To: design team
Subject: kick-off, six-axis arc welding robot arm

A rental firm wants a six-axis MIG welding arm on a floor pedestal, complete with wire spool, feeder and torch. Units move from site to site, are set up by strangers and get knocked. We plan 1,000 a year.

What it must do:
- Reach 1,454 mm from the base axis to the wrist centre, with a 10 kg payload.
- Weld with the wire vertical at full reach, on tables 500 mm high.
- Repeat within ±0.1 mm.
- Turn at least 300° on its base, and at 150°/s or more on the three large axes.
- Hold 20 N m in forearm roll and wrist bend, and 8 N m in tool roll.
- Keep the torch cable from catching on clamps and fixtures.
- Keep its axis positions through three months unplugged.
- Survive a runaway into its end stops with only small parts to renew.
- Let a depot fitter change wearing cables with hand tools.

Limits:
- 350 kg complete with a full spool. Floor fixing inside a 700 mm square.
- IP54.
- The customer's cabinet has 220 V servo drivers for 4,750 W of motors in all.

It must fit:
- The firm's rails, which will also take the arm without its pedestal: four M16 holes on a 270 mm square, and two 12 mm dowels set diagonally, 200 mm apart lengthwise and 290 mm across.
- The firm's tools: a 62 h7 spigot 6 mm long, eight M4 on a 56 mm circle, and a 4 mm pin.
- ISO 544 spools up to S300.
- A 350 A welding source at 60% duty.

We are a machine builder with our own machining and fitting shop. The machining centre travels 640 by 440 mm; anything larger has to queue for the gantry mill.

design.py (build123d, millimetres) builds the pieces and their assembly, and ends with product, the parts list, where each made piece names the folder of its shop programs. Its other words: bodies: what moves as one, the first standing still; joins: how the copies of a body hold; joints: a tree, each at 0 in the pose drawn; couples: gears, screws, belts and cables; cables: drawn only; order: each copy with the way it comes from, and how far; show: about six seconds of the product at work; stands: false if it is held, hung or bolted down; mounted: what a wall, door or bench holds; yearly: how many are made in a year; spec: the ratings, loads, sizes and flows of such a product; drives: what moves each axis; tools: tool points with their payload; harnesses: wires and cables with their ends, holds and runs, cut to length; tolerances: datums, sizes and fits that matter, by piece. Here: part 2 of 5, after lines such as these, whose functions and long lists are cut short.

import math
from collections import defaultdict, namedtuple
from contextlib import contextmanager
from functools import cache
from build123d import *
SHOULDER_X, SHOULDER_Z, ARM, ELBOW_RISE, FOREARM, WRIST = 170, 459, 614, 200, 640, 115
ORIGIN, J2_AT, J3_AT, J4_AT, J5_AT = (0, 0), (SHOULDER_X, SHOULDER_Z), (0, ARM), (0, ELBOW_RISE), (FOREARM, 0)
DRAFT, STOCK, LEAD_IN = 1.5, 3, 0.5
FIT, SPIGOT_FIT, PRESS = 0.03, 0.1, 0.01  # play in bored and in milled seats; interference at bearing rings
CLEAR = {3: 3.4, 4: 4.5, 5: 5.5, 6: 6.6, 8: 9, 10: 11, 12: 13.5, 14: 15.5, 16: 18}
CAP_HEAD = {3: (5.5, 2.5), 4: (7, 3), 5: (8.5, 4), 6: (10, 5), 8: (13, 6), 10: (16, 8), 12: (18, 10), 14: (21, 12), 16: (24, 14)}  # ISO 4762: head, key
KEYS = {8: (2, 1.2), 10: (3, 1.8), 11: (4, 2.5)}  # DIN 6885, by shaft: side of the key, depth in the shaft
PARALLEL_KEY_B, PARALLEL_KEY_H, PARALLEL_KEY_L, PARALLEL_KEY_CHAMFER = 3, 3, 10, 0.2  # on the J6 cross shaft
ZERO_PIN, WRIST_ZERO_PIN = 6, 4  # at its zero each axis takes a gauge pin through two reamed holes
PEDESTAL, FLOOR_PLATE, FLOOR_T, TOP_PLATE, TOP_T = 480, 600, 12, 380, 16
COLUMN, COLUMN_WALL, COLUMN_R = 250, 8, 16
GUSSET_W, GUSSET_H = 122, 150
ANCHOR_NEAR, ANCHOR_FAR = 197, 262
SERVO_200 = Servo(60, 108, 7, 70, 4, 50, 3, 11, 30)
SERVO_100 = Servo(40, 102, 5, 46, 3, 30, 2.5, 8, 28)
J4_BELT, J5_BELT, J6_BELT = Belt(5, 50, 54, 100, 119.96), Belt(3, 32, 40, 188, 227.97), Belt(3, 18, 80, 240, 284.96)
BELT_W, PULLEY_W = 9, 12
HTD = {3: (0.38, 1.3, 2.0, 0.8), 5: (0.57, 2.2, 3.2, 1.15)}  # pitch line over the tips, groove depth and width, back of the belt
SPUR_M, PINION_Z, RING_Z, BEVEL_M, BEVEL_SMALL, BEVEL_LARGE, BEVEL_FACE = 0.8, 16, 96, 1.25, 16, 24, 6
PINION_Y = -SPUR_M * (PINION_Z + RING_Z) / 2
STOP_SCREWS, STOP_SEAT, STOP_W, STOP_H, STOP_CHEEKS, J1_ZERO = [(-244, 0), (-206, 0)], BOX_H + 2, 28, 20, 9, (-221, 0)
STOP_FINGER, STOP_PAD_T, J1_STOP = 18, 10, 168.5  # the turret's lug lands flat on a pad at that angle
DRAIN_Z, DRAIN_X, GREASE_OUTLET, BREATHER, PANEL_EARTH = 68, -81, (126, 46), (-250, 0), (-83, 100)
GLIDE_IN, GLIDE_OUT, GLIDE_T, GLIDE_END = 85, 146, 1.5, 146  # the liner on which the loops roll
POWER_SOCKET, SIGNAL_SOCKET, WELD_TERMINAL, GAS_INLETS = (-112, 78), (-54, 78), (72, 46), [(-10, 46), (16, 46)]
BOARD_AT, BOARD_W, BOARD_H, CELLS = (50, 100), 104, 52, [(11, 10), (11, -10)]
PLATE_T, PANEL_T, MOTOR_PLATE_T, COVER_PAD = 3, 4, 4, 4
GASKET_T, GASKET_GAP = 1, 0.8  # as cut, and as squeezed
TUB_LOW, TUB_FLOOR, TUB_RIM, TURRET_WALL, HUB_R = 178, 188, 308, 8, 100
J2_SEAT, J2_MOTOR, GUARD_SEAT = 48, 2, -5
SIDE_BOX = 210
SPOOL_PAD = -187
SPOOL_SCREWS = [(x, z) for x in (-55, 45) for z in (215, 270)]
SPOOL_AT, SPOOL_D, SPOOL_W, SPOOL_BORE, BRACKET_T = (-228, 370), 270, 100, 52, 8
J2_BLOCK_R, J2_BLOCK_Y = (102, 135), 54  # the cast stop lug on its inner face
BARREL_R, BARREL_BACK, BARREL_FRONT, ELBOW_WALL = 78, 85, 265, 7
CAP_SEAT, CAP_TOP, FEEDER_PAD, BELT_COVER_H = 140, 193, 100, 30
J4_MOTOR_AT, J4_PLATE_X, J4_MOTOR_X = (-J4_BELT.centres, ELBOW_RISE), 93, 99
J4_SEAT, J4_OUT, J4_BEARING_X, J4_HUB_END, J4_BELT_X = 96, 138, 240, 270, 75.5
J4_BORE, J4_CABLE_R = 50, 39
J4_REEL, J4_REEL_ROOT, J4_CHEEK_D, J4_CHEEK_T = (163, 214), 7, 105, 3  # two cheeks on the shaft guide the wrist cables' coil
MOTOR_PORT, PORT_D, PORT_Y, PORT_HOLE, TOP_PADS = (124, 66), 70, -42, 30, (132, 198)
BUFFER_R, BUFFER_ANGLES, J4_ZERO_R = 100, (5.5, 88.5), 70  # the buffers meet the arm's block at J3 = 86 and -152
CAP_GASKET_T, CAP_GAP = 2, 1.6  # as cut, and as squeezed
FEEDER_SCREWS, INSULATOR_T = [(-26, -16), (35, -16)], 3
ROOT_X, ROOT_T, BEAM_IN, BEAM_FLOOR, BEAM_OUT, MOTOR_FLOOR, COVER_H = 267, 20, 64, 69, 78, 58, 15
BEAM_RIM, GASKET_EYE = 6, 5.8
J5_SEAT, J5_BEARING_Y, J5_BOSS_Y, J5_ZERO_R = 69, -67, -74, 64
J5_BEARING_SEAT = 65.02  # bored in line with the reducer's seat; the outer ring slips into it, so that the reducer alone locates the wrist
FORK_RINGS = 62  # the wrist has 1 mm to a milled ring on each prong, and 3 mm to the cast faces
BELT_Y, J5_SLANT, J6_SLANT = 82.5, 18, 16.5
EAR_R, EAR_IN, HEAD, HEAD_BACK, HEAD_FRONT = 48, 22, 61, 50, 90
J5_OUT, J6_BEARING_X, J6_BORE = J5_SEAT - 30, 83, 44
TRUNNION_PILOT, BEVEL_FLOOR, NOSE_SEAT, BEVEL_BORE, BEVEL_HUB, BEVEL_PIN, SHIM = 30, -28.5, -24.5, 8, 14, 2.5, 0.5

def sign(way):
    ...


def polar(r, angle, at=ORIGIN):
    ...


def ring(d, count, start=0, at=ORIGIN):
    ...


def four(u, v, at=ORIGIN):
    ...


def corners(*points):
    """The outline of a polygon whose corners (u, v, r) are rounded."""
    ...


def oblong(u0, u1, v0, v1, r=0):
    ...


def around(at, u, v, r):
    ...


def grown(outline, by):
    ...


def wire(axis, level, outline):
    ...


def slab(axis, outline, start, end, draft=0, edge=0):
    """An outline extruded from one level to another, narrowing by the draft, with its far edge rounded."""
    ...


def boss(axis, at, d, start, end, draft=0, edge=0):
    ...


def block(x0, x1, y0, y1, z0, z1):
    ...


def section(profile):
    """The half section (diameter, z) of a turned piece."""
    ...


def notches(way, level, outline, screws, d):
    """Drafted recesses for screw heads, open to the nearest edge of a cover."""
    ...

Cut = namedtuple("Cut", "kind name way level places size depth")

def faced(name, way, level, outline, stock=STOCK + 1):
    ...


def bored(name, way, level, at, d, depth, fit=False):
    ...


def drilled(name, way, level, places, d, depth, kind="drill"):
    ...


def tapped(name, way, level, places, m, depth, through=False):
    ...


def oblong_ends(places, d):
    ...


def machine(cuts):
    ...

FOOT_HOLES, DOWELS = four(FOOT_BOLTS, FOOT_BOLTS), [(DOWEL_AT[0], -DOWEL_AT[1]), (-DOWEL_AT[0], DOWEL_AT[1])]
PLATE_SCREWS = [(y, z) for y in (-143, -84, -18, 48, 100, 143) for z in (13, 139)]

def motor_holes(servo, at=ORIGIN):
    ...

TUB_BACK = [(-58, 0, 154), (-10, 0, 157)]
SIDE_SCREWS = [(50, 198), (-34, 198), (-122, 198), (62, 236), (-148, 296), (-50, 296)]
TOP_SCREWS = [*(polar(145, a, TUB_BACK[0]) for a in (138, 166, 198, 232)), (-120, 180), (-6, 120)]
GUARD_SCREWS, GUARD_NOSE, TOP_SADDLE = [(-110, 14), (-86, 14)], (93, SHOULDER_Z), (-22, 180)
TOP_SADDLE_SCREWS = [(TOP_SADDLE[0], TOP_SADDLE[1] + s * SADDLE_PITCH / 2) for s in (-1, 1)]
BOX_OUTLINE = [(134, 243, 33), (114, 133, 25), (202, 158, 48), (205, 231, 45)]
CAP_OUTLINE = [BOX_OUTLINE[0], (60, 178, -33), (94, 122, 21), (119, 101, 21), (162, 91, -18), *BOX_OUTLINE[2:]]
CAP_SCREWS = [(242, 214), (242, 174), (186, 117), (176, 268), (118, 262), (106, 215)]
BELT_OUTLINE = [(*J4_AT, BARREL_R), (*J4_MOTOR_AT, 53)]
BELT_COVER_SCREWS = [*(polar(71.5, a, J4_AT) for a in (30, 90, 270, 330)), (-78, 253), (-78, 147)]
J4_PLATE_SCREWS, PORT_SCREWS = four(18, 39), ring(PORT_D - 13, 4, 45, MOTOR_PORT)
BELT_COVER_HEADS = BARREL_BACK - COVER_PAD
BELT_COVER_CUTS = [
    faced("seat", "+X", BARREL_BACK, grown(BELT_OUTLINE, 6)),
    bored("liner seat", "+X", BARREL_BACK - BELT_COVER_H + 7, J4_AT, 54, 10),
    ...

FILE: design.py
def belt_cover_outside():
    back = BARREL_BACK - BELT_COVER_H
    dish = slab("X", BELT_OUTLINE, BARREL_BACK + STOCK, back + 1, 2, 10) + boss("X", J4_AT, 86, back + 3, back - 2, 35)
    return dish.cut(*notches("-X", BELT_COVER_HEADS, BELT_OUTLINE, BELT_COVER_SCREWS, 9))


@cache
def belt_cover_skin():
    back = BARREL_BACK - BELT_COVER_H
    with BuildPart() as skin:
        add(belt_cover_outside())
        add(slab("X", grown(BELT_OUTLINE, -4.5), BARREL_BACK + STOCK, back + 6, 2, 5).cut(*notches("-X", BARREL_BACK + 5, BELT_OUTLINE, BELT_COVER_SCREWS, 15)), mode=Mode.SUBTRACT)
        add(boss("X", J4_AT, 50, back + 7, back - 3, 3), mode=Mode.SUBTRACT)
    return skin.part


def make_belt_cover():
    with BuildPart() as cover:
        add(belt_cover_skin())
        machine(BELT_COVER_CUTS)
    return cover.part


# ================================================================ forearm
BEAM_OUTLINE = [(292, 14, 22), (400, -292, -300), (*J5_AT, 58), (415, -267, 380), (302, 81, 32)]
FORK_OUTLINE = [(503, 0, 36), (558, 38, 38 + BEAM_IN), (720, -BEAM_IN, 0), (720, BEAM_IN, 0), (558, -38, 38 + BEAM_IN)]
COVER_SCREWS = [(297, 0), (385, 15), (485, 3), (587, -32), (688, -18), (668, 42), (590, 68), (500, 96), (316, 107), (277, 50)]
J5_MOTOR_AT, J6_MOTOR_AT = polar(J5_BELT.centres, 180 - J5_SLANT, J5_AT), polar(J6_BELT.centres, 180 - J6_SLANT, J5_AT)
J5_PLATE_SCREWS, J6_PLATE_SCREWS = four(39, 18), four(29, 11)
J5_CASE_SCREWS, FOREARM_EARTH = ring(82, 12, 15, J5_AT), (318, 48)
ROOT_SCREWS = [polar(41, 144 + 36 * k) for k in range(8)]
FOREARM_PADS, FOREARM_PAD_Z, UNDER_PADS, UNDER_PAD_Z = [(488, -60), (488, 60)], 111, [(472, -67), (472, 67)], -4
FORK_RING_D = {"+Y": 92, "-Y": 76}
ROOT_HOLES = [((278, z), y) for z, y in ((-22, 72), (-36, 66))]  # on both sides, for the user's cable clips: place, level of the seat
FOREARM_CUTS = [
    *(cut for way in ("+Y", "-Y") for cut in (faced("cover seat", way, sign(way) * BEAM_OUT, grown(BEAM_OUTLINE, 8)), tapped("cover", way, sign(way) * BEAM_OUT, COVER_SCREWS, 4, 9))),
    faced("J5 flange seat", "+Y", J5_SEAT, [(*J5_AT, 45.5)], BEAM_OUT - J5_SEAT),
    bored("J5 reducer seat", "+Y", J5_SEAT, J5_AT, 72, 10, fit=True),
    tapped("J5 reducer", "+Y", J5_SEAT, J5_CASE_SCREWS, 3, 9, True),
    drilled("J5 zero", "+Y", BEAM_FLOOR + 4, [(FOREARM + J5_ZERO_R, 0)], WRIST_ZERO_PIN, 12, "ream"),
    faced("hand window to the J6 plugs", "+Y", BEAM_IN - 2, oblong(300, 368, 40, 98, 9), 12),
    faced("J5 motor plate seat", "+Y", MOTOR_FLOOR, around(J5_MOTOR_AT, 48, 31.5, 5.5), BEAM_OUT - MOTOR_FLOOR),
    faced("J5 motor window", "+Y", MOTOR_FLOOR - 12, around(J5_MOTOR_AT, 33, 31, 5.5), 12),
    tapped("J5 motor plate", "+Y", MOTOR_FLOOR, four(*J5_PLATE_SCREWS[2], J5_MOTOR_AT), 4, 9),
    faced("trunnion boss", "-Y", J5_BOSS_Y, [(*J5_AT, 41)]),
    bored("trunnion bearing and seal seat", "-Y", J5_BOSS_Y, J5_AT, J5_BEARING_SEAT, 15, fit=True),
    faced("J6 motor plate seat", "-Y", -MOTOR_FLOOR, around(J6_MOTOR_AT, 38, 22, 5.5), BEAM_OUT - MOTOR_FLOOR),
    faced("J6 motor window", "-Y", 8 - MOTOR_FLOOR, oblong(J6_MOTOR_AT[0] - 23, J6_MOTOR_AT[0] + 23, 40, J6_MOTOR_AT[1] + 21.5, 5.5), BEAM_OUT - MOTOR_FLOOR + 8),
    tapped("J6 motor plate", "-Y", -MOTOR_FLOOR, four(*J6_PLATE_SCREWS[2], J6_MOTOR_AT), 4, 7, True),
    tapped("earth wire", "-Y", -BEAM_FLOOR - 2, [FOREARM_EARTH], 4, 8, True),
    faced("root", "-X", ROOT_X, [(0, 0, BARREL_R + 4)], 6),
    bored("J4 hub seat", "-X", ROOT_X, ORIGIN, 100 + SPIGOT_FIT, J4_HUB_END - ROOT_X, fit=True),
    drilled("root screws", "-X", J4_HUB_END, ROOT_SCREWS, CLEAR[6], ROOT_T - 2),
    drilled("cable way", "-X", J4_HUB_END, [(0, J4_CABLE_R + 1)], 18, 36, "flat"),
    drilled("J4 zero", "-X", ROOT_X, [(0, -J4_ZERO_R)], ZERO_PIN, 30, "ream"),
    *(cut for way in ("+Y", "-Y") for at, y in ROOT_HOLES for cut in (drilled("clip seat", way, sign(way) * (y + 6), [at], 8, 6, "flat"), tapped("user's clip", way, sign(way) * y, [at], 4, 8))),
    *(Cut("back face", "fork ring", way, sign(way) * FORK_RINGS, [J5_AT], d + 4, 5) for way, d in FORK_RING_D.items()),
    tapped("accessory pads", "+Z", FOREARM_PAD_Z, FOREARM_PADS, 4, 6),
    tapped("clip pads under the beams", "-Z", UNDER_PAD_Z, UNDER_PADS, 4, 6),
]


@cache
def forearm_skin():
    with BuildPart() as skin:
        add(boss("X", ORIGIN, 2 * BARREL_R - 1, ROOT_X - STOCK, 400))
        add(slab("Y", [(286, -120, 0), (420, -120, 0), (420, 20, 0), (412, -110, 124)], -90, 90), mode=Mode.SUBTRACT)
        add([slab("Y", grown(BEAM_OUTLINE, 1.5), 0, side * (BEAM_OUT + STOCK), 1.1) for side in (1, -1)])
        add([boss("Z", at, 15, FOREARM_PAD_Z - 9, FOREARM_PAD_Z, 8) for at in FOREARM_PADS])
        add([boss("Z", at, 12, UNDER_PAD_Z + 7, UNDER_PAD_Z, 8) for at in UNDER_PADS])
        for side in (1, -1):  # belt pockets
            pocket = slab("Y", grown(BEAM_OUTLINE, -BEAM_RIM), side * (BEAM_OUT + STOCK), side * (BEAM_FLOOR + 2), 3)
            add(pocket.cut(*(boss("Y", at, 12, side * BEAM_FLOOR, side * (BEAM_OUT + 5), 3) for at in COVER_SCREWS)), mode=Mode.SUBTRACT)
        add([boss("Y", J5_AT, 88, BEAM_FLOOR, J5_SEAT + STOCK, 5), boss("Y", J5_AT, 78, -BEAM_FLOOR, J5_BOSS_Y - STOCK, 5)])
        add(slab("Y", [(FOREARM + 56, 0, 10), (FOREARM + J5_ZERO_R, 0, 7)], 0, BEAM_FLOOR + 4, 1.1))  # zero lug
    return skin.part


@cache
def forearm_fork():
    """The open underside and the fork, in which the torch cable bends."""
    with BuildPart() as room:
        add(slab("X", [(0, -4, 60), (42, 12, 19), (-42, 12, 19)], 600, ROOT_X + ROOT_T, edge=1.5))
        add(slab("Z", FORK_OUTLINE, -80, 130))
        add([boss("Y", J5_AT, d, sign(way) * BEAM_IN, sign(way) * (FORK_RINGS - 2)) for way, d in FORK_RING_D.items()], mode=Mode.SUBTRACT)
        add(boss("X", (0, J4_CABLE_R + 1), 28, ROOT_X, 312, edge=5), mode=Mode.SUBTRACT)
        add(boss("X", ORIGIN, J4_BORE, ROOT_X - STOCK, 300))
    return room.part


@cache
def forearm_room():
    """The box for the two wrist motors."""
    with BuildPart() as room:
        add(slab("Y", grown(BEAM_OUTLINE, -5.5), -BEAM_IN, BEAM_IN) & slab("Y", oblong(ROOT_X + 14, 494, 37, 130, 5), -70, 70))
        add(slab("Z", grown(FORK_OUTLINE, 7), 0, 130), mode=Mode.SUBTRACT)
        add([slab("Y", around(J5_MOTOR_AT, 53, 36, 8), 48, 70), slab("Y", around(J6_MOTOR_AT, 43, 27, 8), -52, -70)], mode=Mode.SUBTRACT)
        add(slab("Y", around(J5_MOTOR_AT, 30, 28, 6), 0, BEAM_FLOOR + 2))
        add(slab("Y", around((J6_MOTOR_AT[0], 69), 20, 26, 6), 0, -BEAM_FLOOR - 2))
    return room.part


def make_forearm():
    with BuildPart() as forearm:
        add(forearm_skin())
        add(forearm_fork(), mode=Mode.SUBTRACT)
        add(forearm_room(), mode=Mode.SUBTRACT)
        machine(FOREARM_CUTS)
    return forearm.part


def cover_cuts(side):
    inner = "-Y" if side > 0 else "+Y"
    return [faced("gasket face", inner, 0, grown(BEAM_OUTLINE, 6)), drilled("screws", inner, 0, COVER_SCREWS, CLEAR[4], COVER_PAD)]


def cover_outside(side):
    return slab("Y", BEAM_OUTLINE, -side * STOCK, side * COVER_H, 3, 13).cut(*notches("+Y" if side > 0 else "-Y", side * COVER_PAD, BEAM_OUTLINE, COVER_SCREWS, 9))


@cache
def cover_skin(side):
    with BuildPart() as skin:
        add(cover_outside(side))
        room = slab("Y", grown(BEAM_OUTLINE, -BEAM_RIM), -side * STOCK, side * (COVER_H - 4), 3, 7)
        add(room.cut(*notches("+Y" if side > 0 else "-Y", -side * 5, BEAM_OUTLINE, COVER_SCREWS, 15)), mode=Mode.SUBTRACT)
    return skin.part


def forearm_cover(side):
    with BuildPart() as cover:
        add(cover_skin(side))
        machine(cover_cuts(side))
    return cover.part


def make_left_cover():
    return forearm_cover(1)


def make_right_cover():
    return forearm_cover(-1)


# ================================================================ wrist housing
J5_OUT_SCREWS, TRUNNION_SCREWS, HEAD_SCREWS = ring(50, 8, 22.5)[1:7], ring(39, 8)[2:7], four(47, 47)
SLEEVE_SCREW_X, CARTRIDGE_X = 44, 20
FLUTE_AT, FLUTE_W, FLUTE_DEPTH, EAR_RIB = 26, 22, 4, 12
J6_BORE_END, EAR_RELIEF = 30, 0.1  # the cable bore runs out between the ears, which are milled clear of it
MOUTH_AT, MOUTH_R, MOUTH_W = (57, 33), 12, 32  # above and below, the bore's mouth is cast round like a sheave for the torch cable
BEVEL_ROOM = [(8, -12, 5.5), (13, -5.5, 5.5), (13, 5.5, 5.5), (8, 12, 5.5)]  # the wheel goes in edgewise and is pinned here
WRIST_PORTS = [((0, -38), EAR_R - 2, 33), ((75, 0), HEAD - 3, 19)]  # grease fill and vent of the bevel pair and of the ring gear: place, level, length
WRIST_CUTS = [
    faced("front", "+X", HEAD_FRONT, oblong(-72, 72, -72, 72, 12)),
    bored("J6 bearing seat", "+X", HEAD_FRONT, ORIGIN, 90, HEAD_FRONT - J6_BEARING_X, fit=True),
    bored("ring gear room", "+X", J6_BEARING_X, ORIGIN, 81, 15),
    bored("inner seal seat", "+X", 68, ORIGIN, 60, 7, fit=True),
    bored("cable bore", "+X", 61, ORIGIN, J6_BORE, 61 - J6_BORE_END),
    drilled("bevel wheel's hub", "+X", HEAD_FRONT, [(PINION_Y, 0)], 22, HEAD_FRONT - 12, "flat"),
    Cut("fine bore", "pinion bearings", "+X", HEAD_FRONT, [(PINION_Y, 0)], 26 - PRESS, HEAD_FRONT - CARTRIDGE_X + SHIM),
    tapped("bearing cap", "+X", HEAD_FRONT, HEAD_SCREWS, 5, 14),
    faced("left cheek", "+Y", HEAD, oblong(-60, 102, -72, 72, 12), 6),
    bored("reducer room", "+Y", HEAD, ORIGIN, 75, HEAD - J5_OUT - 3),
    bored("J5 output seat", "+Y", J5_OUT + 3, ORIGIN, 62, 3, fit=True),
    drilled("J5 output screws", "+Y", J5_OUT, J5_OUT_SCREWS, CLEAR[4], J5_OUT - EAR_IN + 3),
    drilled("J5 zero", "+Y", HEAD, [(J5_ZERO_R, 0)], WRIST_ZERO_PIN, 6, "blind ream"),
    faced("right cheek", "-Y", -HEAD, oblong(-60, 102, -72, 72, 12), 6),
    Cut("fine bore", "trunnion pilot", "-Y", -HEAD, [ORIGIN], TRUNNION_PILOT, HEAD + BEVEL_FLOOR),
    faced("bevel wheel room", "-Y", BEVEL_FLOOR, BEVEL_ROOM, HEAD + BEVEL_FLOOR),
    Cut("fine bore", "nose bearing", "-Y", BEVEL_FLOOR, [ORIGIN], 15 - PRESS, NOSE_SEAT - BEVEL_FLOOR),
    drilled("relief", "-Y", NOSE_SEAT, [ORIGIN], 12, 0.5, "flat"),
    tapped("trunnion", "-Y", -HEAD, TRUNNION_SCREWS, 4, 11.5),
    drilled("ways to the J5 screws", "-Y", -HEAD, J5_OUT_SCREWS, 7.5, HEAD - EAR_IN + 2),
    tapped("sleeve set screw", "-Y", -HEAD, [(SLEEVE_SCREW_X, 0)], 3, 4, True),
    faced("inner faces of the ears", "+Z", -34, oblong(-60, 42, -J6_BORE / 2 - EAR_RELIEF, EAR_IN + 1, 10.5), 98),
    *(cut for way in ("+Z", "-Z") for at, z, length in WRIST_PORTS for cut in (
        drilled("plug seat", way, sign(way) * (z + 4), [at], 13, 4, "flat"), tapped("grease plug", way, sign(way) * z, [at], 8, 10), drilled("grease way", way, sign(way) * z, [at], 4, length))),
]


def head_outline(wide, high, r):
    """A rounded square. On top and underneath, two flutes part the middle pad from the corner screws' bosses."""
    top = [(side * FLUTE_AT + along, high - deep, blend_r) for side in (1, -1) for along, deep, blend_r in ((FLUTE_W / 2, 0, 16), (0, FLUTE_DEPTH, 14), (-FLUTE_W / 2, 0, 16))]
    half = [(wide, high, r), *top, (-wide, high, r)]
    return corners(*half, *((-u, -v, corner) for u, v, corner in half))


@cache
def wrist_skin():
    front = HEAD_FRONT + STOCK
    with BuildPart() as skin:
        add(slab("Y", [(0, 0, EAR_R), (front, -EAR_R - 3, 0), (front, EAR_R + 3, 0)], -HEAD - 5, HEAD + 5))
        add(slab("X", oblong(-HEAD - 4.5, HEAD + 4.5, -HEAD, HEAD, 24), front, -60, 1.1), mode=Mode.INTERSECT)
        add(slab("X", head_outline(HEAD + 4.8, HEAD + 0.5, 24), front, HEAD_BACK, 1.1, 10))
        add([boss("X", (WRIST_PORTS[0][0][1], z), EAR_RIB, HEAD_BACK + 10, 9, DRAFT, 3) for z in (-EAR_R, EAR_R)])  # ribs from the head to the ear's grease plugs
        add(slab("Z", corners((-60, -EAR_IN - 1), (46, -EAR_IN + 1.5, 6), (46, EAR_IN - 3, 6), (-60, EAR_IN - 0.7)), -70, 70), mode=Mode.SUBTRACT)
    return skin.part


def wrist_room():
    x, z = MOUTH_AT
    with BuildPart() as room:
        add([boss("X", ORIGIN, 76, HEAD_FRONT + STOCK, 71, 3, 4), boss("X", ORIGIN, J6_BORE - 4, 72, 40, 3)])
        for side in (-1, 1):
            revolve(Face(wire("X", x, [(0, side * (z - MOUTH_R - MOUTH_W / 2), MOUTH_W / 2)])), Axis((x, 0, side * z), (0, side, 0)), 90)
    return room.part


def make_wrist_housing():
    with BuildPart() as wrist:
        add(wrist_skin())
        add(wrist_room(), mode=Mode.SUBTRACT)
        machine(WRIST_CUTS)
    return wrist.part


# ================================================================ sheet metal
# A blank lies in XY with its underside on z = 0. Holes are outlines too. A fold is the middle line of a bend, with the flange on its left.
Blank = namedtuple("Blank", "t outline holes folds", defaults=((), ()))
Fold = namedtuple("Fold", "start end angle radius")
K_FACTOR = 0.43


def rounds(places, d):
    return [[(*at, d / 2)] for at in places]


def slots(places, d, play):
    return [[(u - play, v, d / 2), (u + play, v, d / 2)] for u, v in places]


def allowance(t, radius):
    return math.pi / 2 * (radius + K_FACTOR * t)


def sheet(blank, cuts=()):
    """A blank, cut out and folded square along its folds, then drilled."""
    with BuildPart() as part:
        extrude(Face(wire("Z", 0, blank.outline), [wire("Z", 0, hole) for hole in blank.holes]), blank.t, (0, 0, 1))
        for fold in blank.folds:
            along, wide, up = Vector(fold.end) - Vector(fold.start), allowance(blank.t, fold.radius), fold.angle > 0
            line = Plane(Vector(fold.start), x_dir=along, z_dir=(0, 0, 1)).location
            hinge = Axis((0, -wide / 2, blank.t + fold.radius if up else -fold.radius), (1 if up else -1, 0, 0)).located(line)
            flange = (part.part & block(0, along.length, wide / 2, 500, -1, 50).moved(line)).translate(-wide * Plane(line).y_dir).rotate(hinge, 90)
            add(block(0, along.length, -wide / 2, 500, -1, 50).moved(line), mode=Mode.SUBTRACT)
            revolve(Face(wire("Y", -wide / 2, oblong(0, along.length, 0, blank.t))).moved(line), hinge, 90)
            add(flange)
        if cuts:
            machine(cuts)
    return part.part


ANCHORS = four(ANCHOR_NEAR, ANCHOR_FAR)
FLOOR_BLANK = Blank(FLOOR_T, around(ORIGIN, FLOOR_PLATE / 2, FLOOR_PLATE / 2, 10), rounds(ANCHORS + four(ANCHOR_FAR, ANCHOR_NEAR), 22))
TOP_BLANK = Blank(TOP_T + 2, around(ORIGIN, TOP_PLATE / 2, TOP_PLATE / 2, 4))
TOP_FACE = [faced("seat of the foot", "+Z", TOP_T, grown(TOP_BLANK.outline, 8))]
TOP_CUTS = [tapped("foot bolts", "+Z", TOP_T, FOOT_HOLES, 16, TOP_T, True), drilled("dowels, tight", "+Z", TOP_T, DOWELS, 11.98, TOP_T, "ream")]
GUSSET_BLANK = Blank(FLOOR_T, corners((8, 0), (GUSSET_W, 0), (GUSSET_W, 6), (6, GUSSET_H), (0, GUSSET_H), (0, 8)))


def make_floor_plate():
    return sheet(FLOOR_BLANK)


def make_top_plate():
    return sheet(TOP_BLANK, TOP_FACE + TOP_CUTS)


def make_gusset():
    return sheet(GUSSET_BLANK)


COLUMN_H = PEDESTAL - FLOOR_T - TOP_T


def make_column():
    with BuildPart() as column:
        with BuildSketch():
            RectangleRounded(COLUMN, COLUMN, COLUMN_R)
            RectangleRounded(COLUMN - 2 * COLUMN_WALL, COLUMN - 2 * COLUMN_WALL, COLUMN_R - COLUMN_WALL, mode=Mode.SUBTRACT)
        extrude(amount=COLUMN_H)
    return column.part


SOCKET_SCREWS = [at for socket in (POWER_SOCKET, SIGNAL_SOCKET) for at in four(16, 41.5, socket)]  # size 10 B bulkhead housing: 32 x 83, cut-out 35 x 60
TERMINAL_SCREWS = [(WELD_TERMINAL[0] + s * 25, WELD_TERMINAL[1]) for s in (-1, 1)]
BOARD_HOLES = four(BOARD_W / 2 - 5, BOARD_H / 2 - 5)
BOARD_POSTS = four(*BOARD_HOLES[2], BOARD_AT)
HATCH_OUTLINE, HATCH_WINDOW, HATCH_SCREWS = around(BOARD_AT, 66, 33.5, 6), around(BOARD_AT, BOARD_W / 2 + 1.5, BOARD_H / 2 + 1.5, 2), four(60, 20, BOARD_AT)
CONNECTOR_BLANK = Blank(PANEL_T, oblong(-153, 153, 4, 147, 8),
                        [*rounds(PLATE_SCREWS, CLEAR[5]), *(around(at, 17.5, 30, 2) for at in (POWER_SOCKET, SIGNAL_SOCKET)), *rounds([WELD_TERMINAL], 27), *rounds([*GAS_INLETS, GREASE_OUTLET], 10.5), HATCH_WINDOW])
CONNECTOR_CUTS = [tapped("sockets, hatch and earth", "+Z", PANEL_T, [*SOCKET_SCREWS, *TERMINAL_SCREWS, *HATCH_SCREWS, PANEL_EARTH], 4, PANEL_T, True)]
HATCH_BLANK = Blank(PLATE_T, HATCH_OUTLINE, rounds(HATCH_SCREWS, CLEAR[4]))
HATCH_CUTS = [drilled("standoffs", "+Z", PLATE_T, BOARD_POSTS, 4.2, PLATE_T)]
HATCH_GASKET_BLANK = Blank(GASKET_T, HATCH_OUTLINE, [*HATCH_BLANK.holes, HATCH_WINDOW])
CONNECTOR_GASKET_BLANK = Blank(GASKET_T, CONNECTOR_BLANK.outline, [*rounds(PLATE_SCREWS, CLEAR[5]), oblong(-138, 138, 22, 130, 10)])


def make_connector_plate():
    return sheet(CONNECTOR_BLANK, CONNECTOR_CUTS)


def make_connector_gasket():
    return sheet(CONNECTOR_GASKET_BLANK)


def make_battery_hatch():
    return sheet(HATCH_BLANK, HATCH_CUTS)


def make_hatch_gasket():
    return sheet(HATCH_GASKET_BLANK)


TOP_COVER_BLANK = Blank(PLATE_T, [TUB_BACK[0], (-78, -149, 5), (-63, 63, -8), (6, 76, 5), (6, SIDE_BOX - 2, 5), (-156, SIDE_BOX - 2, 5), (-181, 130, -20)], rounds(TOP_SCREWS + TOP_SADDLE_SCREWS, CLEAR[5]))
TOP_COVER_CUTS = [drilled("clinch nuts for the motor guard", "+Z", PLATE_T, GUARD_SCREWS, 6.4, PLATE_T)]
WELD_OUTLET, GREASE_NIPPLE = (-116, 264), (-46, 272)
SIDE_COVER_BLANK = Blank(PLATE_T, corners((-160, 188, 22), (114, 188, 20), (22, TUB_RIM - 1, 16), (-160, TUB_RIM - 1, 8)), [*rounds(SIDE_SCREWS, CLEAR[5]), *rounds([WELD_OUTLET], 36), *rounds([GREASE_NIPPLE], 10.5)])


def make_top_cover():
    return sheet(TOP_COVER_BLANK, TOP_COVER_CUTS)


def make_side_cover():
    return sheet(SIDE_COVER_BLANK)


GUARD_T, GUARD_R = 4, 5
GUARD_FOLD = TUB_RIM + PLATE_T + GUARD_T + GUARD_R - allowance(GUARD_T, GUARD_R) / 2
GUARD_FOOT = GUARD_FOLD - allowance(GUARD_T, GUARD_R) / 2 + GUARD_SEAT + GUARD_R  # less y, the foot's holes in the flat

GUARD_BLANK = Blank(GUARD_T, corners((-122, GUARD_FOOT - 26, 4), (-74, GUARD_FOOT - 26, 4), (-74, 335, 8), (-52, 372, 12), (40, 372, 10), (66, 395, 6), (66, 447, 3), (101, 447, 5), (101, 471, 5), (60, 471, 20), (-100, 416, 14), (-100, 356, 14), (-122, 336, 8)),
                    [*rounds([GUARD_NOSE, *((x, GUARD_FOOT - y) for x, y in GUARD_SCREWS)], 6), [(-72, 386, 7), (-72, 404, 7)]], [Fold((-74, GUARD_FOLD), (-122, GUARD_FOLD), -90, GUARD_R)])


def make_motor_guard():
    return sheet(GUARD_BLANK)


SPOOL_R, SPOOL_TOP, CONDUIT_AT = 10, 560, (-310, -250)
TAB_LOW, TAB_HIGH = 522, 540  # 6 clear of an S300 spool
SPOOL_FOLD = SPOOL_TOP - BRACKET_T - SPOOL_R + allowance(BRACKET_T, SPOOL_R) / 2
CONDUIT_FLAT = (CONDUIT_AT[0], SPOOL_FOLD + allowance(BRACKET_T, SPOOL_R) / 2 + SPOOL_PAD - BRACKET_T - SPOOL_R - CONDUIT_AT[1])
SPINDLE_SCREWS = ring(60, 4, 45)
SPOOL_BLANK = Blank(BRACKET_T, corners((-90, 196, 20), (68, 196, 12), (68, 292, 12), (-70, 300, 40), (-180, 415, 40), (-284, 480, 10), (-284, TAB_LOW), (-215, TAB_LOW, 4), (-215, TAB_HIGH, 4), (-284, TAB_HIGH), (-284, 632, 8), (-370, 632, 8), (-370, 445, 14), (-265, 330, 30)),
                    [*rounds(SPOOL_SCREWS, CLEAR[10]), *rounds(ring(60, 4, 45, SPOOL_AT), CLEAR[6]), *rounds([CONDUIT_FLAT], 12.5)],
                    [Fold((-370, SPOOL_FOLD), (-284, SPOOL_FOLD), 90, SPOOL_R), Fold((-272, TAB_HIGH), (-272, TAB_LOW), 90, SPOOL_R)])


def make_spool_bracket():
    return sheet(SPOOL_BLANK)


FEEDER_FEET = four(54, 20, (-124, -18))
BUSH_D, BUSH_HOLE, BUSH_COLLAR, BUSH_COLLAR_T, FEEDER_WASHER_T = 10, 10.4, 22, 3, 1.6  # the bushes reach through the bracket into the insulator
FEEDER_BLANK = Blank(6, corners((-230, -58, 8), (-52, -58, 8), (-42, -30, 8), (49, -30, 8), (49, 30, 8), (-88, 30), (-88, 80, 6), (-135, 108, 10), (-175, 68, 10), (-230, 66, 4)),
                     [*rounds(FEEDER_SCREWS, CLEAR[8]), *rounds(FEEDER_FEET, BUSH_HOLE), *slots([(-210, -38), (-210, 2)], CLEAR[6], 6), *rounds([(-130, 77)], 22)], [Fold((-230, 40), (-88, 40), -90, 8)])


def make_feeder_bracket():
    return sheet(FEEDER_BLANK)


INSULATOR_BLANK = Blank(INSULATOR_T, oblong(-194, -50, -52, 18, 8), rounds(FEEDER_FEET, BUSH_HOLE))  # the feeder stands at welding voltage


def make_feeder_insulator():
    return sheet(INSULATOR_BLANK)


PORT_PLATE_BLANK = Blank(PLATE_T, [(*MOTOR_PORT, PORT_D / 2)], [*rounds([MOTOR_PORT], PORT_HOLE), *rounds(PORT_SCREWS, CLEAR[4])])


def make_port_plate():
    return sheet(PORT_PLATE_BLANK)


J4_PLATE_BLANK = Blank(J4_MOTOR_X - J4_PLATE_X, around(ORIGIN, 30.5, 47, 10), [*rounds([ORIGIN], SERVO_200.pilot + 0.3), *slots(J4_PLATE_SCREWS, CLEAR[4], 2.5)])
J4_PLATE_CUTS = [tapped("motor", "+Z", J4_PLATE_BLANK.t, motor_holes(SERVO_200), SERVO_200.screw, J4_PLATE_BLANK.t, True)]
J5_PLATE_BLANK = Blank(MOTOR_PLATE_T, around(ORIGIN, 46, 30.5, 6), [*rounds([ORIGIN], SERVO_200.pilot + 0.3), *slots(J5_PLATE_SCREWS, CLEAR[4], 1.5)])
J6_PLATE_BLANK = Blank(MOTOR_PLATE_T, around(ORIGIN, 36, 21, 6), [*rounds([ORIGIN], SERVO_100.pilot + 0.3), *slots(J6_PLATE_SCREWS, CLEAR[4], 1.5)])
J5_PLATE_CUTS, J6_PLATE_CUTS = ([tapped("motor", "+Z", MOTOR_PLATE_T, motor_holes(servo), servo.screw, MOTOR_PLATE_T, True)] for servo in (SERVO_200, SERVO_100))


def make_j4_motor_plate():
    return sheet(J4_PLATE_BLANK, J4_PLATE_CUTS)


def make_j5_motor_plate():
    return sheet(J5_PLATE_BLANK, J5_PLATE_CUTS)


def make_j6_motor_plate():
    return sheet(J6_PLATE_BLANK, J6_PLATE_CUTS)


Gasket = namedtuple("Gasket", "t outline window screws")
FOREARM_GASKET = Gasket(GASKET_T, BEAM_OUTLINE, grown(BEAM_OUTLINE, -BEAM_RIM), COVER_SCREWS)
CAP_GASKET = Gasket(CAP_GASKET_T, CAP_OUTLINE, grown(BOX_OUTLINE, -4.5), CAP_SCREWS)


def rim_gasket(shape):
    with BuildPart() as gasket:
        add(slab("Z", shape.outline, 0, shape.t))
        add(slab("Z", shape.window, 0, shape.t), mode=Mode.SUBTRACT)
        with Locations(*shape.screws):
            Cylinder(GASKET_EYE, shape.t, align=(Align.CENTER, Align.CENTER, Align.MIN))
            Hole(CLEAR[4] / 2)
    return gasket.part


def make_forearm_gasket():
    return rim_gasket(FOREARM_GASKET)


def make_cap_gasket():
    return rim_gasket(CAP_GASKET)


GLIDE_GAP = corners(ORIGIN, polar(2 * GLIDE_OUT, GLIDE_END), polar(2 * GLIDE_OUT, -GLIDE_END))


def make_glide_liner():
    with BuildPart() as liner:
        with BuildSketch():
            Circle(GLIDE_OUT)
            Circle(GLIDE_IN, mode=Mode.SUBTRACT)
        extrude(amount=GLIDE_T)
        add(slab("Z", GLIDE_GAP, 0, GLIDE_T), mode=Mode.SUBTRACT)
    return liner.part


GRIP_REACH = 25  # holds the wrist motors' cables so that they point into their loop round J4
GRIP_PLATE_BLANK = Blank(PLATE_T, [(0, 0, 8), (GRIP_REACH, 0, 17)], [*rounds([ORIGIN], CLEAR[6]), *rounds([(GRIP_REACH, 0)], 24)])  # the plugs pass its hole


def make_grip_plate():
    return sheet(GRIP_PLATE_BLANK)


STOP_PAD_BLANK = Blank(STOP_PAD_T, around(ORIGIN, 13.5, 9.5, 2))  # 90 Shore A; renewed after a runaway
J1_PAD_AT, J2_PAD_AT = (-174.5, 10.5), (118, J2_BLOCK_Y + 10)


def make_stop_pad():
    return sheet(STOP_PAD_BLANK)


# ================================================================ milled pieces
# The stop sits between two cheeks of the base. The pads take the drive's torque; in a runaway the finger bends, at 19 kN, and is then renewed.
STOP_SIDE = [(-258, STOP_W / 2, 4), (-197, STOP_W / 2, 4), (-191, STOP_FINGER / 2, 6), (-161, STOP_FINGER / 2, 1)]
STOP_OUTLINE = corners(*[(x, -y, r) for x, y, r in STOP_SIDE], *STOP_SIDE[::-1])
STOP_HEADS = 9
STOP_CUTS = [drilled("screw heads", "+Z", STOP_H, STOP_SCREWS, 17, STOP_H - STOP_HEADS, "flat"), drilled("screws", "+Z", STOP_HEADS, STOP_SCREWS, CLEAR[10], STOP_HEADS),
             drilled("J1 zero", "+Z", STOP_H, [J1_ZERO], ZERO_PIN, 10, "blind ream")]


def milled(outline, height, cuts):
    with BuildPart() as part:
        extrude(Face(wire("Z", 0, outline)), height, (0, 0, 1))
        machine(cuts)
    return part.part


def make_j1_stop():
    return milled(STOP_OUTLINE, STOP_H, STOP_CUTS)


# The cap seats on the housing, metal to metal. A shim, picked to the measured depths, nips the bearing's outer ring by 0.02 to 0.05.
BEARING_CAP_OUTLINE, BEARING_CAP_X, BEARING_CAP_H, BEARING_CAP_T, BEARING_CAP_BOSS = head_outline(HEAD - 0.5, HEAD - 0.5, 22), HEAD_FRONT, 14, 8, 98
J6_BEARING_END = J6_BEARING_X + 13
BEARING_CAP_CUTS = [
    Cut("step", "rim", "+Z", BEARING_CAP_H, [ORIGIN], BEARING_CAP_BOSS, BEARING_CAP_H - BEARING_CAP_T),
    drilled("screw heads", "+Z", BEARING_CAP_T, HEAD_SCREWS, 10, 3, "flat"),
    drilled("screws", "+Z", BEARING_CAP_T - 3, HEAD_SCREWS, CLEAR[5], BEARING_CAP_T - 3),
    drilled("J6 zero, in line with the flange's pin hole", "+Z", BEARING_CAP_T, [polar(54, 22.5)], WRIST_ZERO_PIN, 4, "blind ream"),
    bored("bearing seat", "-Z", 0, ORIGIN, 90, J6_BEARING_END + SHIM - BEARING_CAP_X, fit=True),
    bored("seal seat", "-Z", J6_BEARING_END + SHIM - BEARING_CAP_X, ORIGIN, 85, 9, fit=True),
]


def make_bearing_cap():
    return milled(BEARING_CAP_OUTLINE, BEARING_CAP_H, BEARING_CAP_CUTS)


# The torch holder's pieces have z along the torch, from the face of the tool flange; the arm lies at -y.
ADAPTER_T, TORCH_ARM_Y, TORCH_ARM_T, TORCH_D = 12, 24, 14, 34
CLAMP_Z, CLAMP_H, TORCH_LUG_Z = 68, 36, 178
TORCH_ARM_SCREWS = [(x, -TORCH_ARM_Y - TORCH_ARM_T / 2) for x in (-7, 7)]
TORCH_ARM_OUTLINE = corners((-16, ADAPTER_T), (16, ADAPTER_T), (16, 120), (10, 196, 6), (-10, 196, 6), (-16, 120))
TORCH_ARM_HOLES = [(-11.5, CLAMP_Z + CLAMP_H / 2), (11.5, CLAMP_Z + CLAMP_H / 2), (0, TORCH_LUG_Z)]
TORCH_ARM_CUTS = [drilled("clamp and torch", "+Z", TORCH_ARM_T, TORCH_ARM_HOLES, CLEAR[4], TORCH_ARM_T), tapped("adapter", "-Y", ADAPTER_T, [(x, TORCH_ARM_T / 2) for x, _ in TORCH_ARM_SCREWS], 6, 13)]
CLAMP_OUTLINE = corners((-25, -TORCH_ARM_Y - 3, 3), (25, -TORCH_ARM_Y - 3, 3), (25, -10, 8.5), (38, -10, 2), (38, 10, 2), (23, 10, 8.5), (17, 24, 9), (-25, 24, 16))
CLAMP_CUTS = [
    bored("torch seat", "+Z", CLAMP_H, ORIGIN, TORCH_D, CLAMP_H + 1, fit=True),
    faced("arm seat", "-Y", -TORCH_ARM_Y, oblong(-16.1, 16.1, -12, CLAMP_H + 12, 5.5), 3),
    tapped("arm", "-Y", -TORCH_ARM_Y, [(x, CLAMP_H / 2) for x, _ in TORCH_ARM_HOLES[:2]], 4, 7.2),
    drilled("pinch screw seats", "+Y", 12, [(32, 9), (32, 27)], 8, 2, "flat"),
    drilled("pinch screws", "+Y", 10, [(32, 9), (32, 27)], CLEAR[4], 9.5, "flat"),
    tapped("pinch screws", "+Y", 0, [(32, 9), (32, 27)], 4, 11, True),
    Cut("slit", "slit", "+Y", 1, oblong(12, 40, -1, CLAMP_H + 1), 0, 2),
]


def make_torch_arm():
    return milled(TORCH_ARM_OUTLINE, TORCH_ARM_T, TORCH_ARM_CUTS)


def make_torch_clamp():
    return milled(CLAMP_OUTLINE, CLAMP_H, CLAMP_CUTS)


# Outside and inside are steps (diameter, from z, to z), in rising z. Outer corners are broken by "edge".
Turned = namedtuple("Turned", "outside inside edge root", defaults=((), 0.4, 0))


def root_chamfer(root, start, end):
    """Only a wide waist has its roots chamfered."""
    return root if end - start > 4 * root else 0


def contour(steps, edge, inside=False, root=0):
    """The points (diameter, z) of a row of steps."""
    points, way = [], -1 if inside else 1
    for k, (d, start, end) in enumerate(steps):
        proud = [not 0 <= j < len(steps) or way * (d - steps[j][0]) > 0 for j in (k - 1, k + 1)]
        if not any(proud) and root_chamfer(root, start, end):
            points += [(d + 2 * root, start), (d, start + root), (d, end - root), (d + 2 * root, end)]
            continue
        points += [(d - 2 * way * edge, start), (d, start + edge)] if proud[0] else [(d, start)]
        points += [(d, end - edge), (d - 2 * way * edge, end)] if proud[1] else [(d, end)]
    return points


def half_section(shape):
    outside = contour(shape.outside, shape.edge, root=shape.root)
    inside = contour(shape.inside, shape.edge, True) if shape.inside else [(0, outside[0][1]), (0, outside[-1][1])]
    return section(outside + inside[::-1])


def turned(shape, cuts=()):
    with BuildPart() as part:
        revolve(half_section(shape), Axis.Z)
        if cuts:
            machine(cuts)
    return part.part


J4_SHAFT_L, J4_JOURNAL = J4_HUB_END - J4_OUT, J4_BEARING_X - J4_OUT
J4_IN_SCREWS, J4_OUT_SCREWS = ring(64, 6), [polar(41, 126 + 36 * k) for k in range(9)]
J4_HUB = 99.94  # hard anodising brings it to 100 g6
REEL_START, REEL_END = (x - J4_OUT for x in J4_REEL)
J4_SHAFT = Turned([(66 - FIT, -2.5, 0), (96, 0, 8), (58, 8, REEL_START - J4_CHEEK_T), (J4_CHEEK_D, REEL_START - J4_CHEEK_T, REEL_START), (58, REEL_START, REEL_END), (J4_CHEEK_D, REEL_END, REEL_END + J4_CHEEK_T),
                   (58, REEL_END + J4_CHEEK_T, J4_JOURNAL - 4), (J4_CHEEK_D, J4_JOURNAL - 4, J4_JOURNAL), (J4_HUB, J4_JOURNAL, J4_SHAFT_L)], [(J4_BORE, -2.5, J4_SHAFT_L)], root=J4_REEL_ROOT)
J4_SHAFT_CUTS = [tapped("forearm", "+Z", J4_SHAFT_L, ROOT_SCREWS, 6, 16), drilled("ways to the reducer screws", "+Z", J4_SHAFT_L, J4_OUT_SCREWS, 9.5, J4_SHAFT_L - REEL_START + J4_CHEEK_T),
                 faced("cable notch", "+Y", 29.5, oblong(-12, 36, REEL_END - 12, REEL_END + 15, 9), 24),
                 drilled("cable way", "+Z", J4_SHAFT_L, [(0, J4_CABLE_R)], 17, 34), drilled("reducer screws", "-Z", 0, J4_OUT_SCREWS, CLEAR[5], 8)]
LINER_SCREWS = ring(65, 4, 45)
J4_LINER = Turned([(74, -4, 0), (53.8, 0, 79)], [(J4_BORE, -4, 79)])
J4_LINER_CUTS = [drilled("screws", "-Z", -4, LINER_SCREWS, CLEAR[3], 4)]


def make_j4_shaft():
    return turned(J4_SHAFT, J4_SHAFT_CUTS)


def make_j4_liner():
    return turned(J4_LINER, J4_LINER_CUTS)


def over_teeth(pitch, teeth):
    return round(pitch * teeth / math.pi - 2 * HTD[pitch][0], 2)


def pulley_grooves(pitch, teeth, start, end):
    _, depth, width, _ = HTD[pitch]
    tip = over_teeth(pitch, teeth) / 2
    groove = slab("Z", [(tip - depth + width / 2, 0, width / 2), (tip + 0.3, -width / 2, 0), (tip + 0.3, width / 2, 0)], start, end)
    with PolarLocations(0, teeth):
        add(groove, mode=Mode.SUBTRACT)


J4_PULLEY_W = 13
J4_PULLEY = Turned([(over_teeth(5, J4_BELT.large), 0, J4_PULLEY_W), (78, J4_PULLEY_W, 16)], [(56, 0, J4_PULLEY_W), (72, J4_PULLEY_W, 16)])
J4_PULLEY_CUTS = [drilled("screws", "-Z", 0, J4_IN_SCREWS, CLEAR[3], J4_PULLEY_W)]


def make_j4_pulley():
    with BuildPart() as pulley:
        revolve(half_section(J4_PULLEY), Axis.Z)
        pulley_grooves(5, J4_BELT.large, 0, J4_PULLEY_W)
        machine(J4_PULLEY_CUTS)
    return pulley.part


CROSS_BEARING, TRUNNION_JOURNAL, TRUNNION_HEADS = 5, -J5_BOSS_Y - HEAD, 10  # from the wrist's cheek
TRUNNION_L = TRUNNION_JOURNAL + 2
TRUNNION = Turned([(TRUNNION_PILOT - FIT, -2, 0), (50 + PRESS, 0, TRUNNION_JOURNAL), (54, TRUNNION_JOURNAL, TRUNNION_L)],
                  [(26 - PRESS, -2, CROSS_BEARING + 8 + SHIM), (21, CROSS_BEARING + 8 + SHIM, TRUNNION_L)], 0.3)
TRUNNION_CUTS = [drilled("screw heads", "+Z", TRUNNION_L, TRUNNION_SCREWS, 7.5, TRUNNION_L - TRUNNION_HEADS, "flat"), drilled("screws", "+Z", TRUNNION_HEADS, TRUNNION_SCREWS, CLEAR[4], TRUNNION_HEADS)]
# The two bevel shafts have z = 0 at the apex of the bevel pair. The cross shaft runs in a bearing on each side of the mesh, 43 apart.
APEX, NOSE_END, CROSS_PULLEY = HEAD + PINION_Y, PINION_Y - NOSE_SEAT, BELT_Y + PINION_Y
CROSS_PIN, PINION_PIN = 18.5, 16.3
NOSE_JOURNAL = 5.98  # f7: it slides into the nose bearing, so that the trunnion's bearing alone locates the shaft
CROSS_SHAFT = Turned([(NOSE_JOURNAL, NOSE_END + 0.3, NOSE_END + 5.5), (BEVEL_BORE, NOSE_END + 5.5, APEX + CROSS_BEARING), (10, APEX + CROSS_BEARING, CROSS_PULLEY + PULLEY_W / 2)], edge=0.3)
CROSS_SHAFT_CUTS = [drilled("pin", "+X", BEVEL_BORE / 2, [(0, CROSS_PIN)], BEVEL_PIN, BEVEL_BORE),
                    Cut("keyway", "keyway", "+X", 5, [(0, CROSS_PULLEY + s * (PARALLEL_KEY_L - KEYS[10][0]) / 2) for s in (-1, 1)], *KEYS[10])]
PINION_SHAFT = Turned([(BEVEL_BORE, 8, CARTRIDGE_X), (10 + PRESS, CARTRIDGE_X, 68), (SPUR_M * (PINION_Z + 2), 68, 81)], edge=0.3)
PINION_SHAFT_CUTS = [drilled("pin", "+X", BEVEL_BORE / 2, [(0, PINION_PIN)], BEVEL_PIN, BEVEL_BORE)]
SLEEVE = Turned([(26 - FIT, CARTRIDGE_X + 8, 60)], [(21, CARTRIDGE_X + 8, 60)])
FLANGE_SCREWS = ring(52, 8, 22.5)[1:]  # the pin hole takes the eighth place
RING_CLOCK, RING_END = 180 / RING_Z, 92.8  # 0.2 short of the flange, so that the two clamp the bearing's inner ring
RING_GEAR = Turned([(50, 61.5, 70), (SPUR_M * (RING_Z + 2), 70, 80), (70, 80, J6_BEARING_X), (60, J6_BEARING_X, RING_END)], [(J6_BORE, 61.5, RING_END)])
RING_GEAR_CUTS = [tapped("flange", "+Z", RING_END, ring(52, 8, 22.5 - RING_CLOCK)[1:], 3, 8)]
# Tool face: 62 h7 spigot 6 long, eight M4 on 56, pin hole 4 H7, bore 44.
FLANGE = Turned([(60 - FIT, 93, J6_BEARING_END), (70, J6_BEARING_END, WRIST - 6), (62 - FIT, WRIST - 6, WRIST)], [(J6_BORE, 93, WRIST)])
FLANGE_PIN = polar(28, 22.5)
FLANGE_CUTS = [drilled("screw heads", "+Z", WRIST, FLANGE_SCREWS, 6, 4, "flat"), drilled("screws", "+Z", WRIST - 4, FLANGE_SCREWS, CLEAR[3], 18), tapped("tool", "+Z", WRIST, ring(56, 8), 4, 9),
               drilled("pin hole", "+Z", WRIST, [FLANGE_PIN], 4, 8, "blind ream")]
ADAPTER_SCREWS = ring(56, 4, 45)
ADAPTER = Turned([(78, -5, ADAPTER_T)], [(62, -5, 0), (42, 0, ADAPTER_T)], 0.6)
ADAPTER_CUTS = [drilled("flange screws", "-Z", 0, ADAPTER_SCREWS, CLEAR[4], ADAPTER_T), drilled("arm screw heads", "-Z", -5, TORCH_ARM_SCREWS, 11, 11.5, "flat"), drilled("arm screws", "-Z", 6.5, TORCH_ARM_SCREWS, CLEAR[6], 5.5),
                drilled("pin", "-Z", 0, [FLANGE_PIN], 4.2, 8, "flat")]
# A spring inside presses the hub on a felt with 100 N, which drags 1.2 N m; its washer lets the hub lift 0.5 at most
SPINDLE_FLANGE, HUB_FLANGE, BRAKE_FLOOR, SPRING_FITTED, HUB_LIFT, DRIVE_PIN = 8, 8, 96, 18, 0.5, (44.5, 0)
HUB_THREAD, HUB_PITCH, HUB_THREAD_L, HAND_NUT_D, HAND_NUT_H = 48, 2, 76, 80, 16  # the nut also reaches an S200 spool, 55 wide
BRAKE_DISC_BLANK = Blank(2, [(0, 0, 13.2)], rounds([ORIGIN], 16.4))
BRAKE_FELT_BLANK = Blank(2, [(0, 0, 39)], rounds([ORIGIN], 50))
HUB_BACK, SPINDLE_L = SPINDLE_FLANGE + BRAKE_FELT_BLANK.t - 0.2, BRAKE_FLOOR + BRAKE_DISC_BLANK.t + SPRING_FITTED
SPOOL_SEAT = HUB_BACK + HUB_FLANGE
HUB_END = SPOOL_SEAT + SPOOL_W + 20
SPINDLE = Turned([(80, 0, SPINDLE_FLANGE), (19.8, SPINDLE_FLANGE, BRAKE_FLOOR - 2), (16, BRAKE_FLOOR - 2, SPINDLE_L)], edge=0.6)
SPINDLE_CUTS = [tapped("bracket", "-Z", 0, SPINDLE_SCREWS, 6, SPINDLE_FLANGE, True), tapped("brake screw", "+Z", SPINDLE_L, [ORIGIN], 10, 21)]
SPOOL_HUB = Turned([(108, HUB_BACK, SPOOL_SEAT), (50, SPOOL_SEAT, HUB_END - HUB_THREAD_L), (HUB_THREAD, HUB_END - HUB_THREAD_L, HUB_END)],
                   [(20, HUB_BACK, BRAKE_FLOOR), (27, BRAKE_FLOOR, SPINDLE_L - HUB_LIFT), (32, SPINDLE_L - HUB_LIFT, HUB_END)])
SPOOL_HUB_CUTS = [drilled("drive pin", "-Z", HUB_BACK, [DRIVE_PIN], 7.9, HUB_FLANGE)]
HAND_NUT = Turned([(HAND_NUT_D - 16, 0, 5), (HAND_NUT_D, 5, HAND_NUT_H)], [(round(HUB_THREAD - 1.1 * HUB_PITCH, 1), 0, HAND_NUT_H)], 0.6)
HAND_NUT_CUTS = [drilled("finger grips", "+Z", HAND_NUT_H, ring(HAND_NUT_D + 10, 8), 20, HAND_NUT_H - 4.5, "circled")]


def make_trunnion():
    return turned(TRUNNION, TRUNNION_CUTS)


def make_cross_shaft():
    return turned(CROSS_SHAFT, CROSS_SHAFT_CUTS)


def make_bearing_sleeve():
    return turned(SLEEVE)


def flank(module, teeth, backlash):
    """Radius and half angle of an involute tooth at its root, where the involute begins, midway and at its tip."""
    pitch = module * teeth / 2
    base, root, tip = pitch * math.cos(math.radians(20)), pitch - 1.25 * module, pitch + module
    involute = lambda r: math.tan(math.acos(min(base / r, 1))) - math.acos(min(base / r, 1))
    start = max(base, root + 0.2 * module)
    return [(r, math.degrees((math.pi * module / 2 - backlash) / (2 * pitch) + involute(pitch) - involute(r))) for r in (root, start, (start + tip) / 2, tip)]


# Taken off each gear's teeth. The spur pair has 0.05 in all, the bevel pair is set by its two shims: 5.5 minutes of arc at the flange.
BACKLASH, BEVEL_BACKLASH = 0.025, 0.015


def tooth_gaps(teeth, start, end):
    left, right = ([Vector(*polar(r, s * (180 / teeth - half)), start) for r, half in flank(SPUR_M, teeth, BACKLASH)] for s in (1, -1))
    beyond = Vector(SPUR_M * (teeth / 2 + 2), 0, start)
    gap = Wire([Edge.make_three_point_arc(*left[1:]), *Wire.make_polygon([left[3], beyond, right[3]], close=False).edges(), Edge.make_three_point_arc(*right[:0:-1]), *Wire.make_polygon([right[1], right[0], left[0], left[1]], close=False).edges()])
    with PolarLocations(0, teeth, 180 / teeth):
        add(Solid.extrude(Face(gap), (0, 0, end - start)), mode=Mode.SUBTRACT)


def make_pinion_shaft():
    with BuildPart() as shaft:
        revolve(half_section(PINION_SHAFT), Axis.Z)
        tooth_gaps(PINION_Z, *PINION_SHAFT.outside[2][1:])
        machine(PINION_SHAFT_CUTS)
    return shaft.part


def make_ring_gear():
    with BuildPart() as gear:
        revolve(half_section(RING_GEAR), Axis.Z)
        tooth_gaps(RING_Z, *RING_GEAR.outside[1][1:])
        machine(RING_GEAR_CUTS)
    return gear.part


def make_tool_flange():
    return turned(FLANGE, FLANGE_CUTS)


def make_torch_adapter():
    return turned(ADAPTER, ADAPTER_CUTS)


def make_spool_spindle():
    return turned(SPINDLE, SPINDLE_CUTS)


def make_spool_hub():
    return turned(SPOOL_HUB, SPOOL_HUB_CUTS)


def make_hand_nut():
    return turned(HAND_NUT, [tapped("hub", "+Z", HAND_NUT_H, [ORIGIN], HUB_THREAD, HAND_NUT_H, True), *HAND_NUT_CUTS])


def make_brake_disc():
    return sheet(BRAKE_DISC_BLANK)


def make_brake_felt():
    return sheet(BRAKE_FELT_BLANK)


def make_battery_board():
    with BuildPart() as board:
        Box(BOARD_W, BOARD_H, 1.6, align=(Align.CENTER, Align.CENTER, Align.MIN))
        with Locations(*BOARD_HOLES):
            Hole(1.6)
        with Locations(*CELLS), Locations((-2.75, -6), (-49.23, 6)):  # pegs of the AA holders
            Hole(1.32)
    return board.part


# ================================================================ standard parts
def hexagon(across, start, end):
    return slab("Z", [(*at, 0) for at in ring(across / math.cos(math.pi / 6), 6)], start, end)


def make_cap_screw(m, length):
    head, key = CAP_HEAD[m]
    with BuildPart() as screw:
        revolve(section([(0, -length), (m - 0.8, -length), (m, 0.4 - length), (m, 0), (head, 0), (head, 0.9 * m), (head - 0.2 * m, m), (0, m)]), Axis.Z)
        add(hexagon(key, 0.45 * m, m), mode=Mode.SUBTRACT)
    return screw.part


def make_button_screw(m, length):
    with BuildPart() as screw:
        revolve(section([(0, -length), (m - 0.8, -length), (m, 0.4 - length), (m, 0), (1.9 * m, 0), (1.9 * m, 0.08 * m), (1.6 * m, 0.3 * m), (0.8 * m, 0.55 * m), (0, 0.55 * m)]), Axis.Z)
        add(hexagon(0.6 * m, 0.15 * m, m), mode=Mode.SUBTRACT)
    return screw.part


def make_set_screw(m, length):
    with BuildPart() as screw:
        revolve(half_section(Turned([(m, -length, 0)], edge=0.3)), Axis.Z)
        add(hexagon(m / 2, -length / 2, 0), mode=Mode.SUBTRACT)
    return screw.part


def make_anchor():
    with BuildPart() as anchor:
        revolve(half_section(Turned([(20, -FLOOR_T, 0), (37, 0, 3), (20, 3, 26)], edge=0.8)), Axis.Z)
        add(hexagon(30, 3, 20))
    return anchor.part


def make_nut(m, across, height):
    with BuildPart() as nut:
        add(hexagon(across, 0, height))
        Hole(m / 2)
    return nut.part


def make_lock_washer(bore, outside):
    with BuildPart() as washer:
        with BuildSketch():
            Circle(outside / 2)
            Circle(bore / 2, mode=Mode.SUBTRACT)
            with PolarLocations(outside / 2, 8):
                Rectangle(2, 1.2, mode=Mode.SUBTRACT)
        extrude(amount=0.8)
    return washer.part


def make_spring_washer(bore, outside, t):
    """As pressed flat."""
    with BuildPart() as washer:
        revolve(half_section(Turned([(outside, 0, t)], [(bore, 0, t)], 0.2)), Axis.Z, 354)
    return washer.part


def make_brake_spring():
    return make_ring(20, 25, SPRING_FITTED)


def make_clinch_nut():
    return turned(Turned([(6.4, -0.9, 0), (8.7, 0, 2)], [(5, -0.9, 2)], 0.05))


def make_pin(d, length):
    return turned(Turned([(d, 0, length)], edge=d / 12))


def key_top(shaft):
    side, depth = KEYS[shaft]
    return shaft / 2 - depth + side


def shaft_key(shaft, middle, length):
    side = KEYS[shaft][0]
    return slab("X", oblong_ends([(0, middle + s * (length - side) / 2) for s in (-1, 1)], side), key_top(shaft) - side, key_top(shaft))


def make_parallel_key_key():
    with BuildPart() as key:
        with BuildSketch():
            SlotOverall(PARALLEL_KEY_L, PARALLEL_KEY_B)
        extrude(amount=PARALLEL_KEY_H)
        chamfer(key.faces().sort_by(Axis.Z)[0].edges() + key.faces().sort_by(Axis.Z)[-1].edges(), PARALLEL_KEY_CHAMFER)
    return key.part


def make_diamond_pin(d, length):
    """Relieved toward the round pin, which stands on x."""
    with BuildPart() as pin:
        revolve(half_section(Turned([(d + 0.015, 0, length / 2 - 1), (d - SPIGOT_FIT, length / 2 - 1, length)])), Axis.Z)
        add([slab("Z", [(side * 0.3 * d, 0, 0), (0, side * 0.8 * d, 0), (side * 2 * d, 0, 0), (0, -side * 0.8 * d, 0)], length / 2, length) for side in (1, -1)], mode=Mode.SUBTRACT)
    return pin.part


def make_ring(bore, outside, width):
    return turned(Turned([(outside, 0, width)], [(bore, 0, width)], 0.2))


def make_roller_ring(bore, outside, width, inner):
    track, half, middle = (bore + outside) / 2, width / 4, width / 2
    land, seat = (track - 0.6, bore) if inner else (track + 0.6, outside)
    ridge = track + 2 * half + (0 if inner else 0.1)
    with BuildPart() as part:
        revolve(section([(seat, 0), (land, 0), (land, middle - half), (ridge, middle), (land, middle + half), (land, width), (seat, width)]), Axis.Z)
        chamfer([e for e in part.edges().filter_by(GeomType.CIRCLE) if abs(2 * e.radius - seat) < 0.01], 0.3)
    return part.part


def make_ball_race(bore, outside, width, inner):
    track, ball = (bore + outside) / 2, (outside - bore) / 4
    with BuildPart() as race:
        revolve(half_section(Turned([(track - 0.6 * ball if inner else outside, 0, width)], [(bore if inner else track + 0.6 * ball, 0, width)], 0.3)), Axis.Z)
        with Locations((0, 0, width / 2)):
            Torus(track / 2, 0.52 * ball, mode=Mode.SUBTRACT)
        for z in () if inner else (0.3, width - 0.9):  # rubber seals
            revolve(section([(track - 0.6 * ball + 0.1, z), (track + ball, z), (track + ball, z + 0.6), (track - 0.6 * ball + 0.1, z + 0.6)]), Axis.Z)
    return race.part


def make_caged_balls(bore, outside, width):
    track, ball = (bore + outside) / 2, (outside - bore) / 4
    with BuildPart() as balls:
        revolve(section([(track + d * ball, width / 2 + z * ball) for d, z in ((-0.35, -0.2), (0.35, -0.2), (0.35, 0.6), (-0.35, 0.6))]), Axis.Z)
        with Locations((0, 0, width / 2)), PolarLocations(track / 2, 24):
            Sphere(ball / 2)
    return balls.part


def make_shaft_seal(shaft, outside, width):
    middle = (shaft + outside) / 2
    with BuildPart() as seal:
        revolve(section([(shaft + 1, 0), (outside, 0), (outside, width), (outside - 2.5, width), (outside - 2.5, 2), (middle - 1, 2), (middle - 1, width - 1), (shaft, width - 1), (shaft, width - 2.5)]), Axis.Z)
    return seal.part
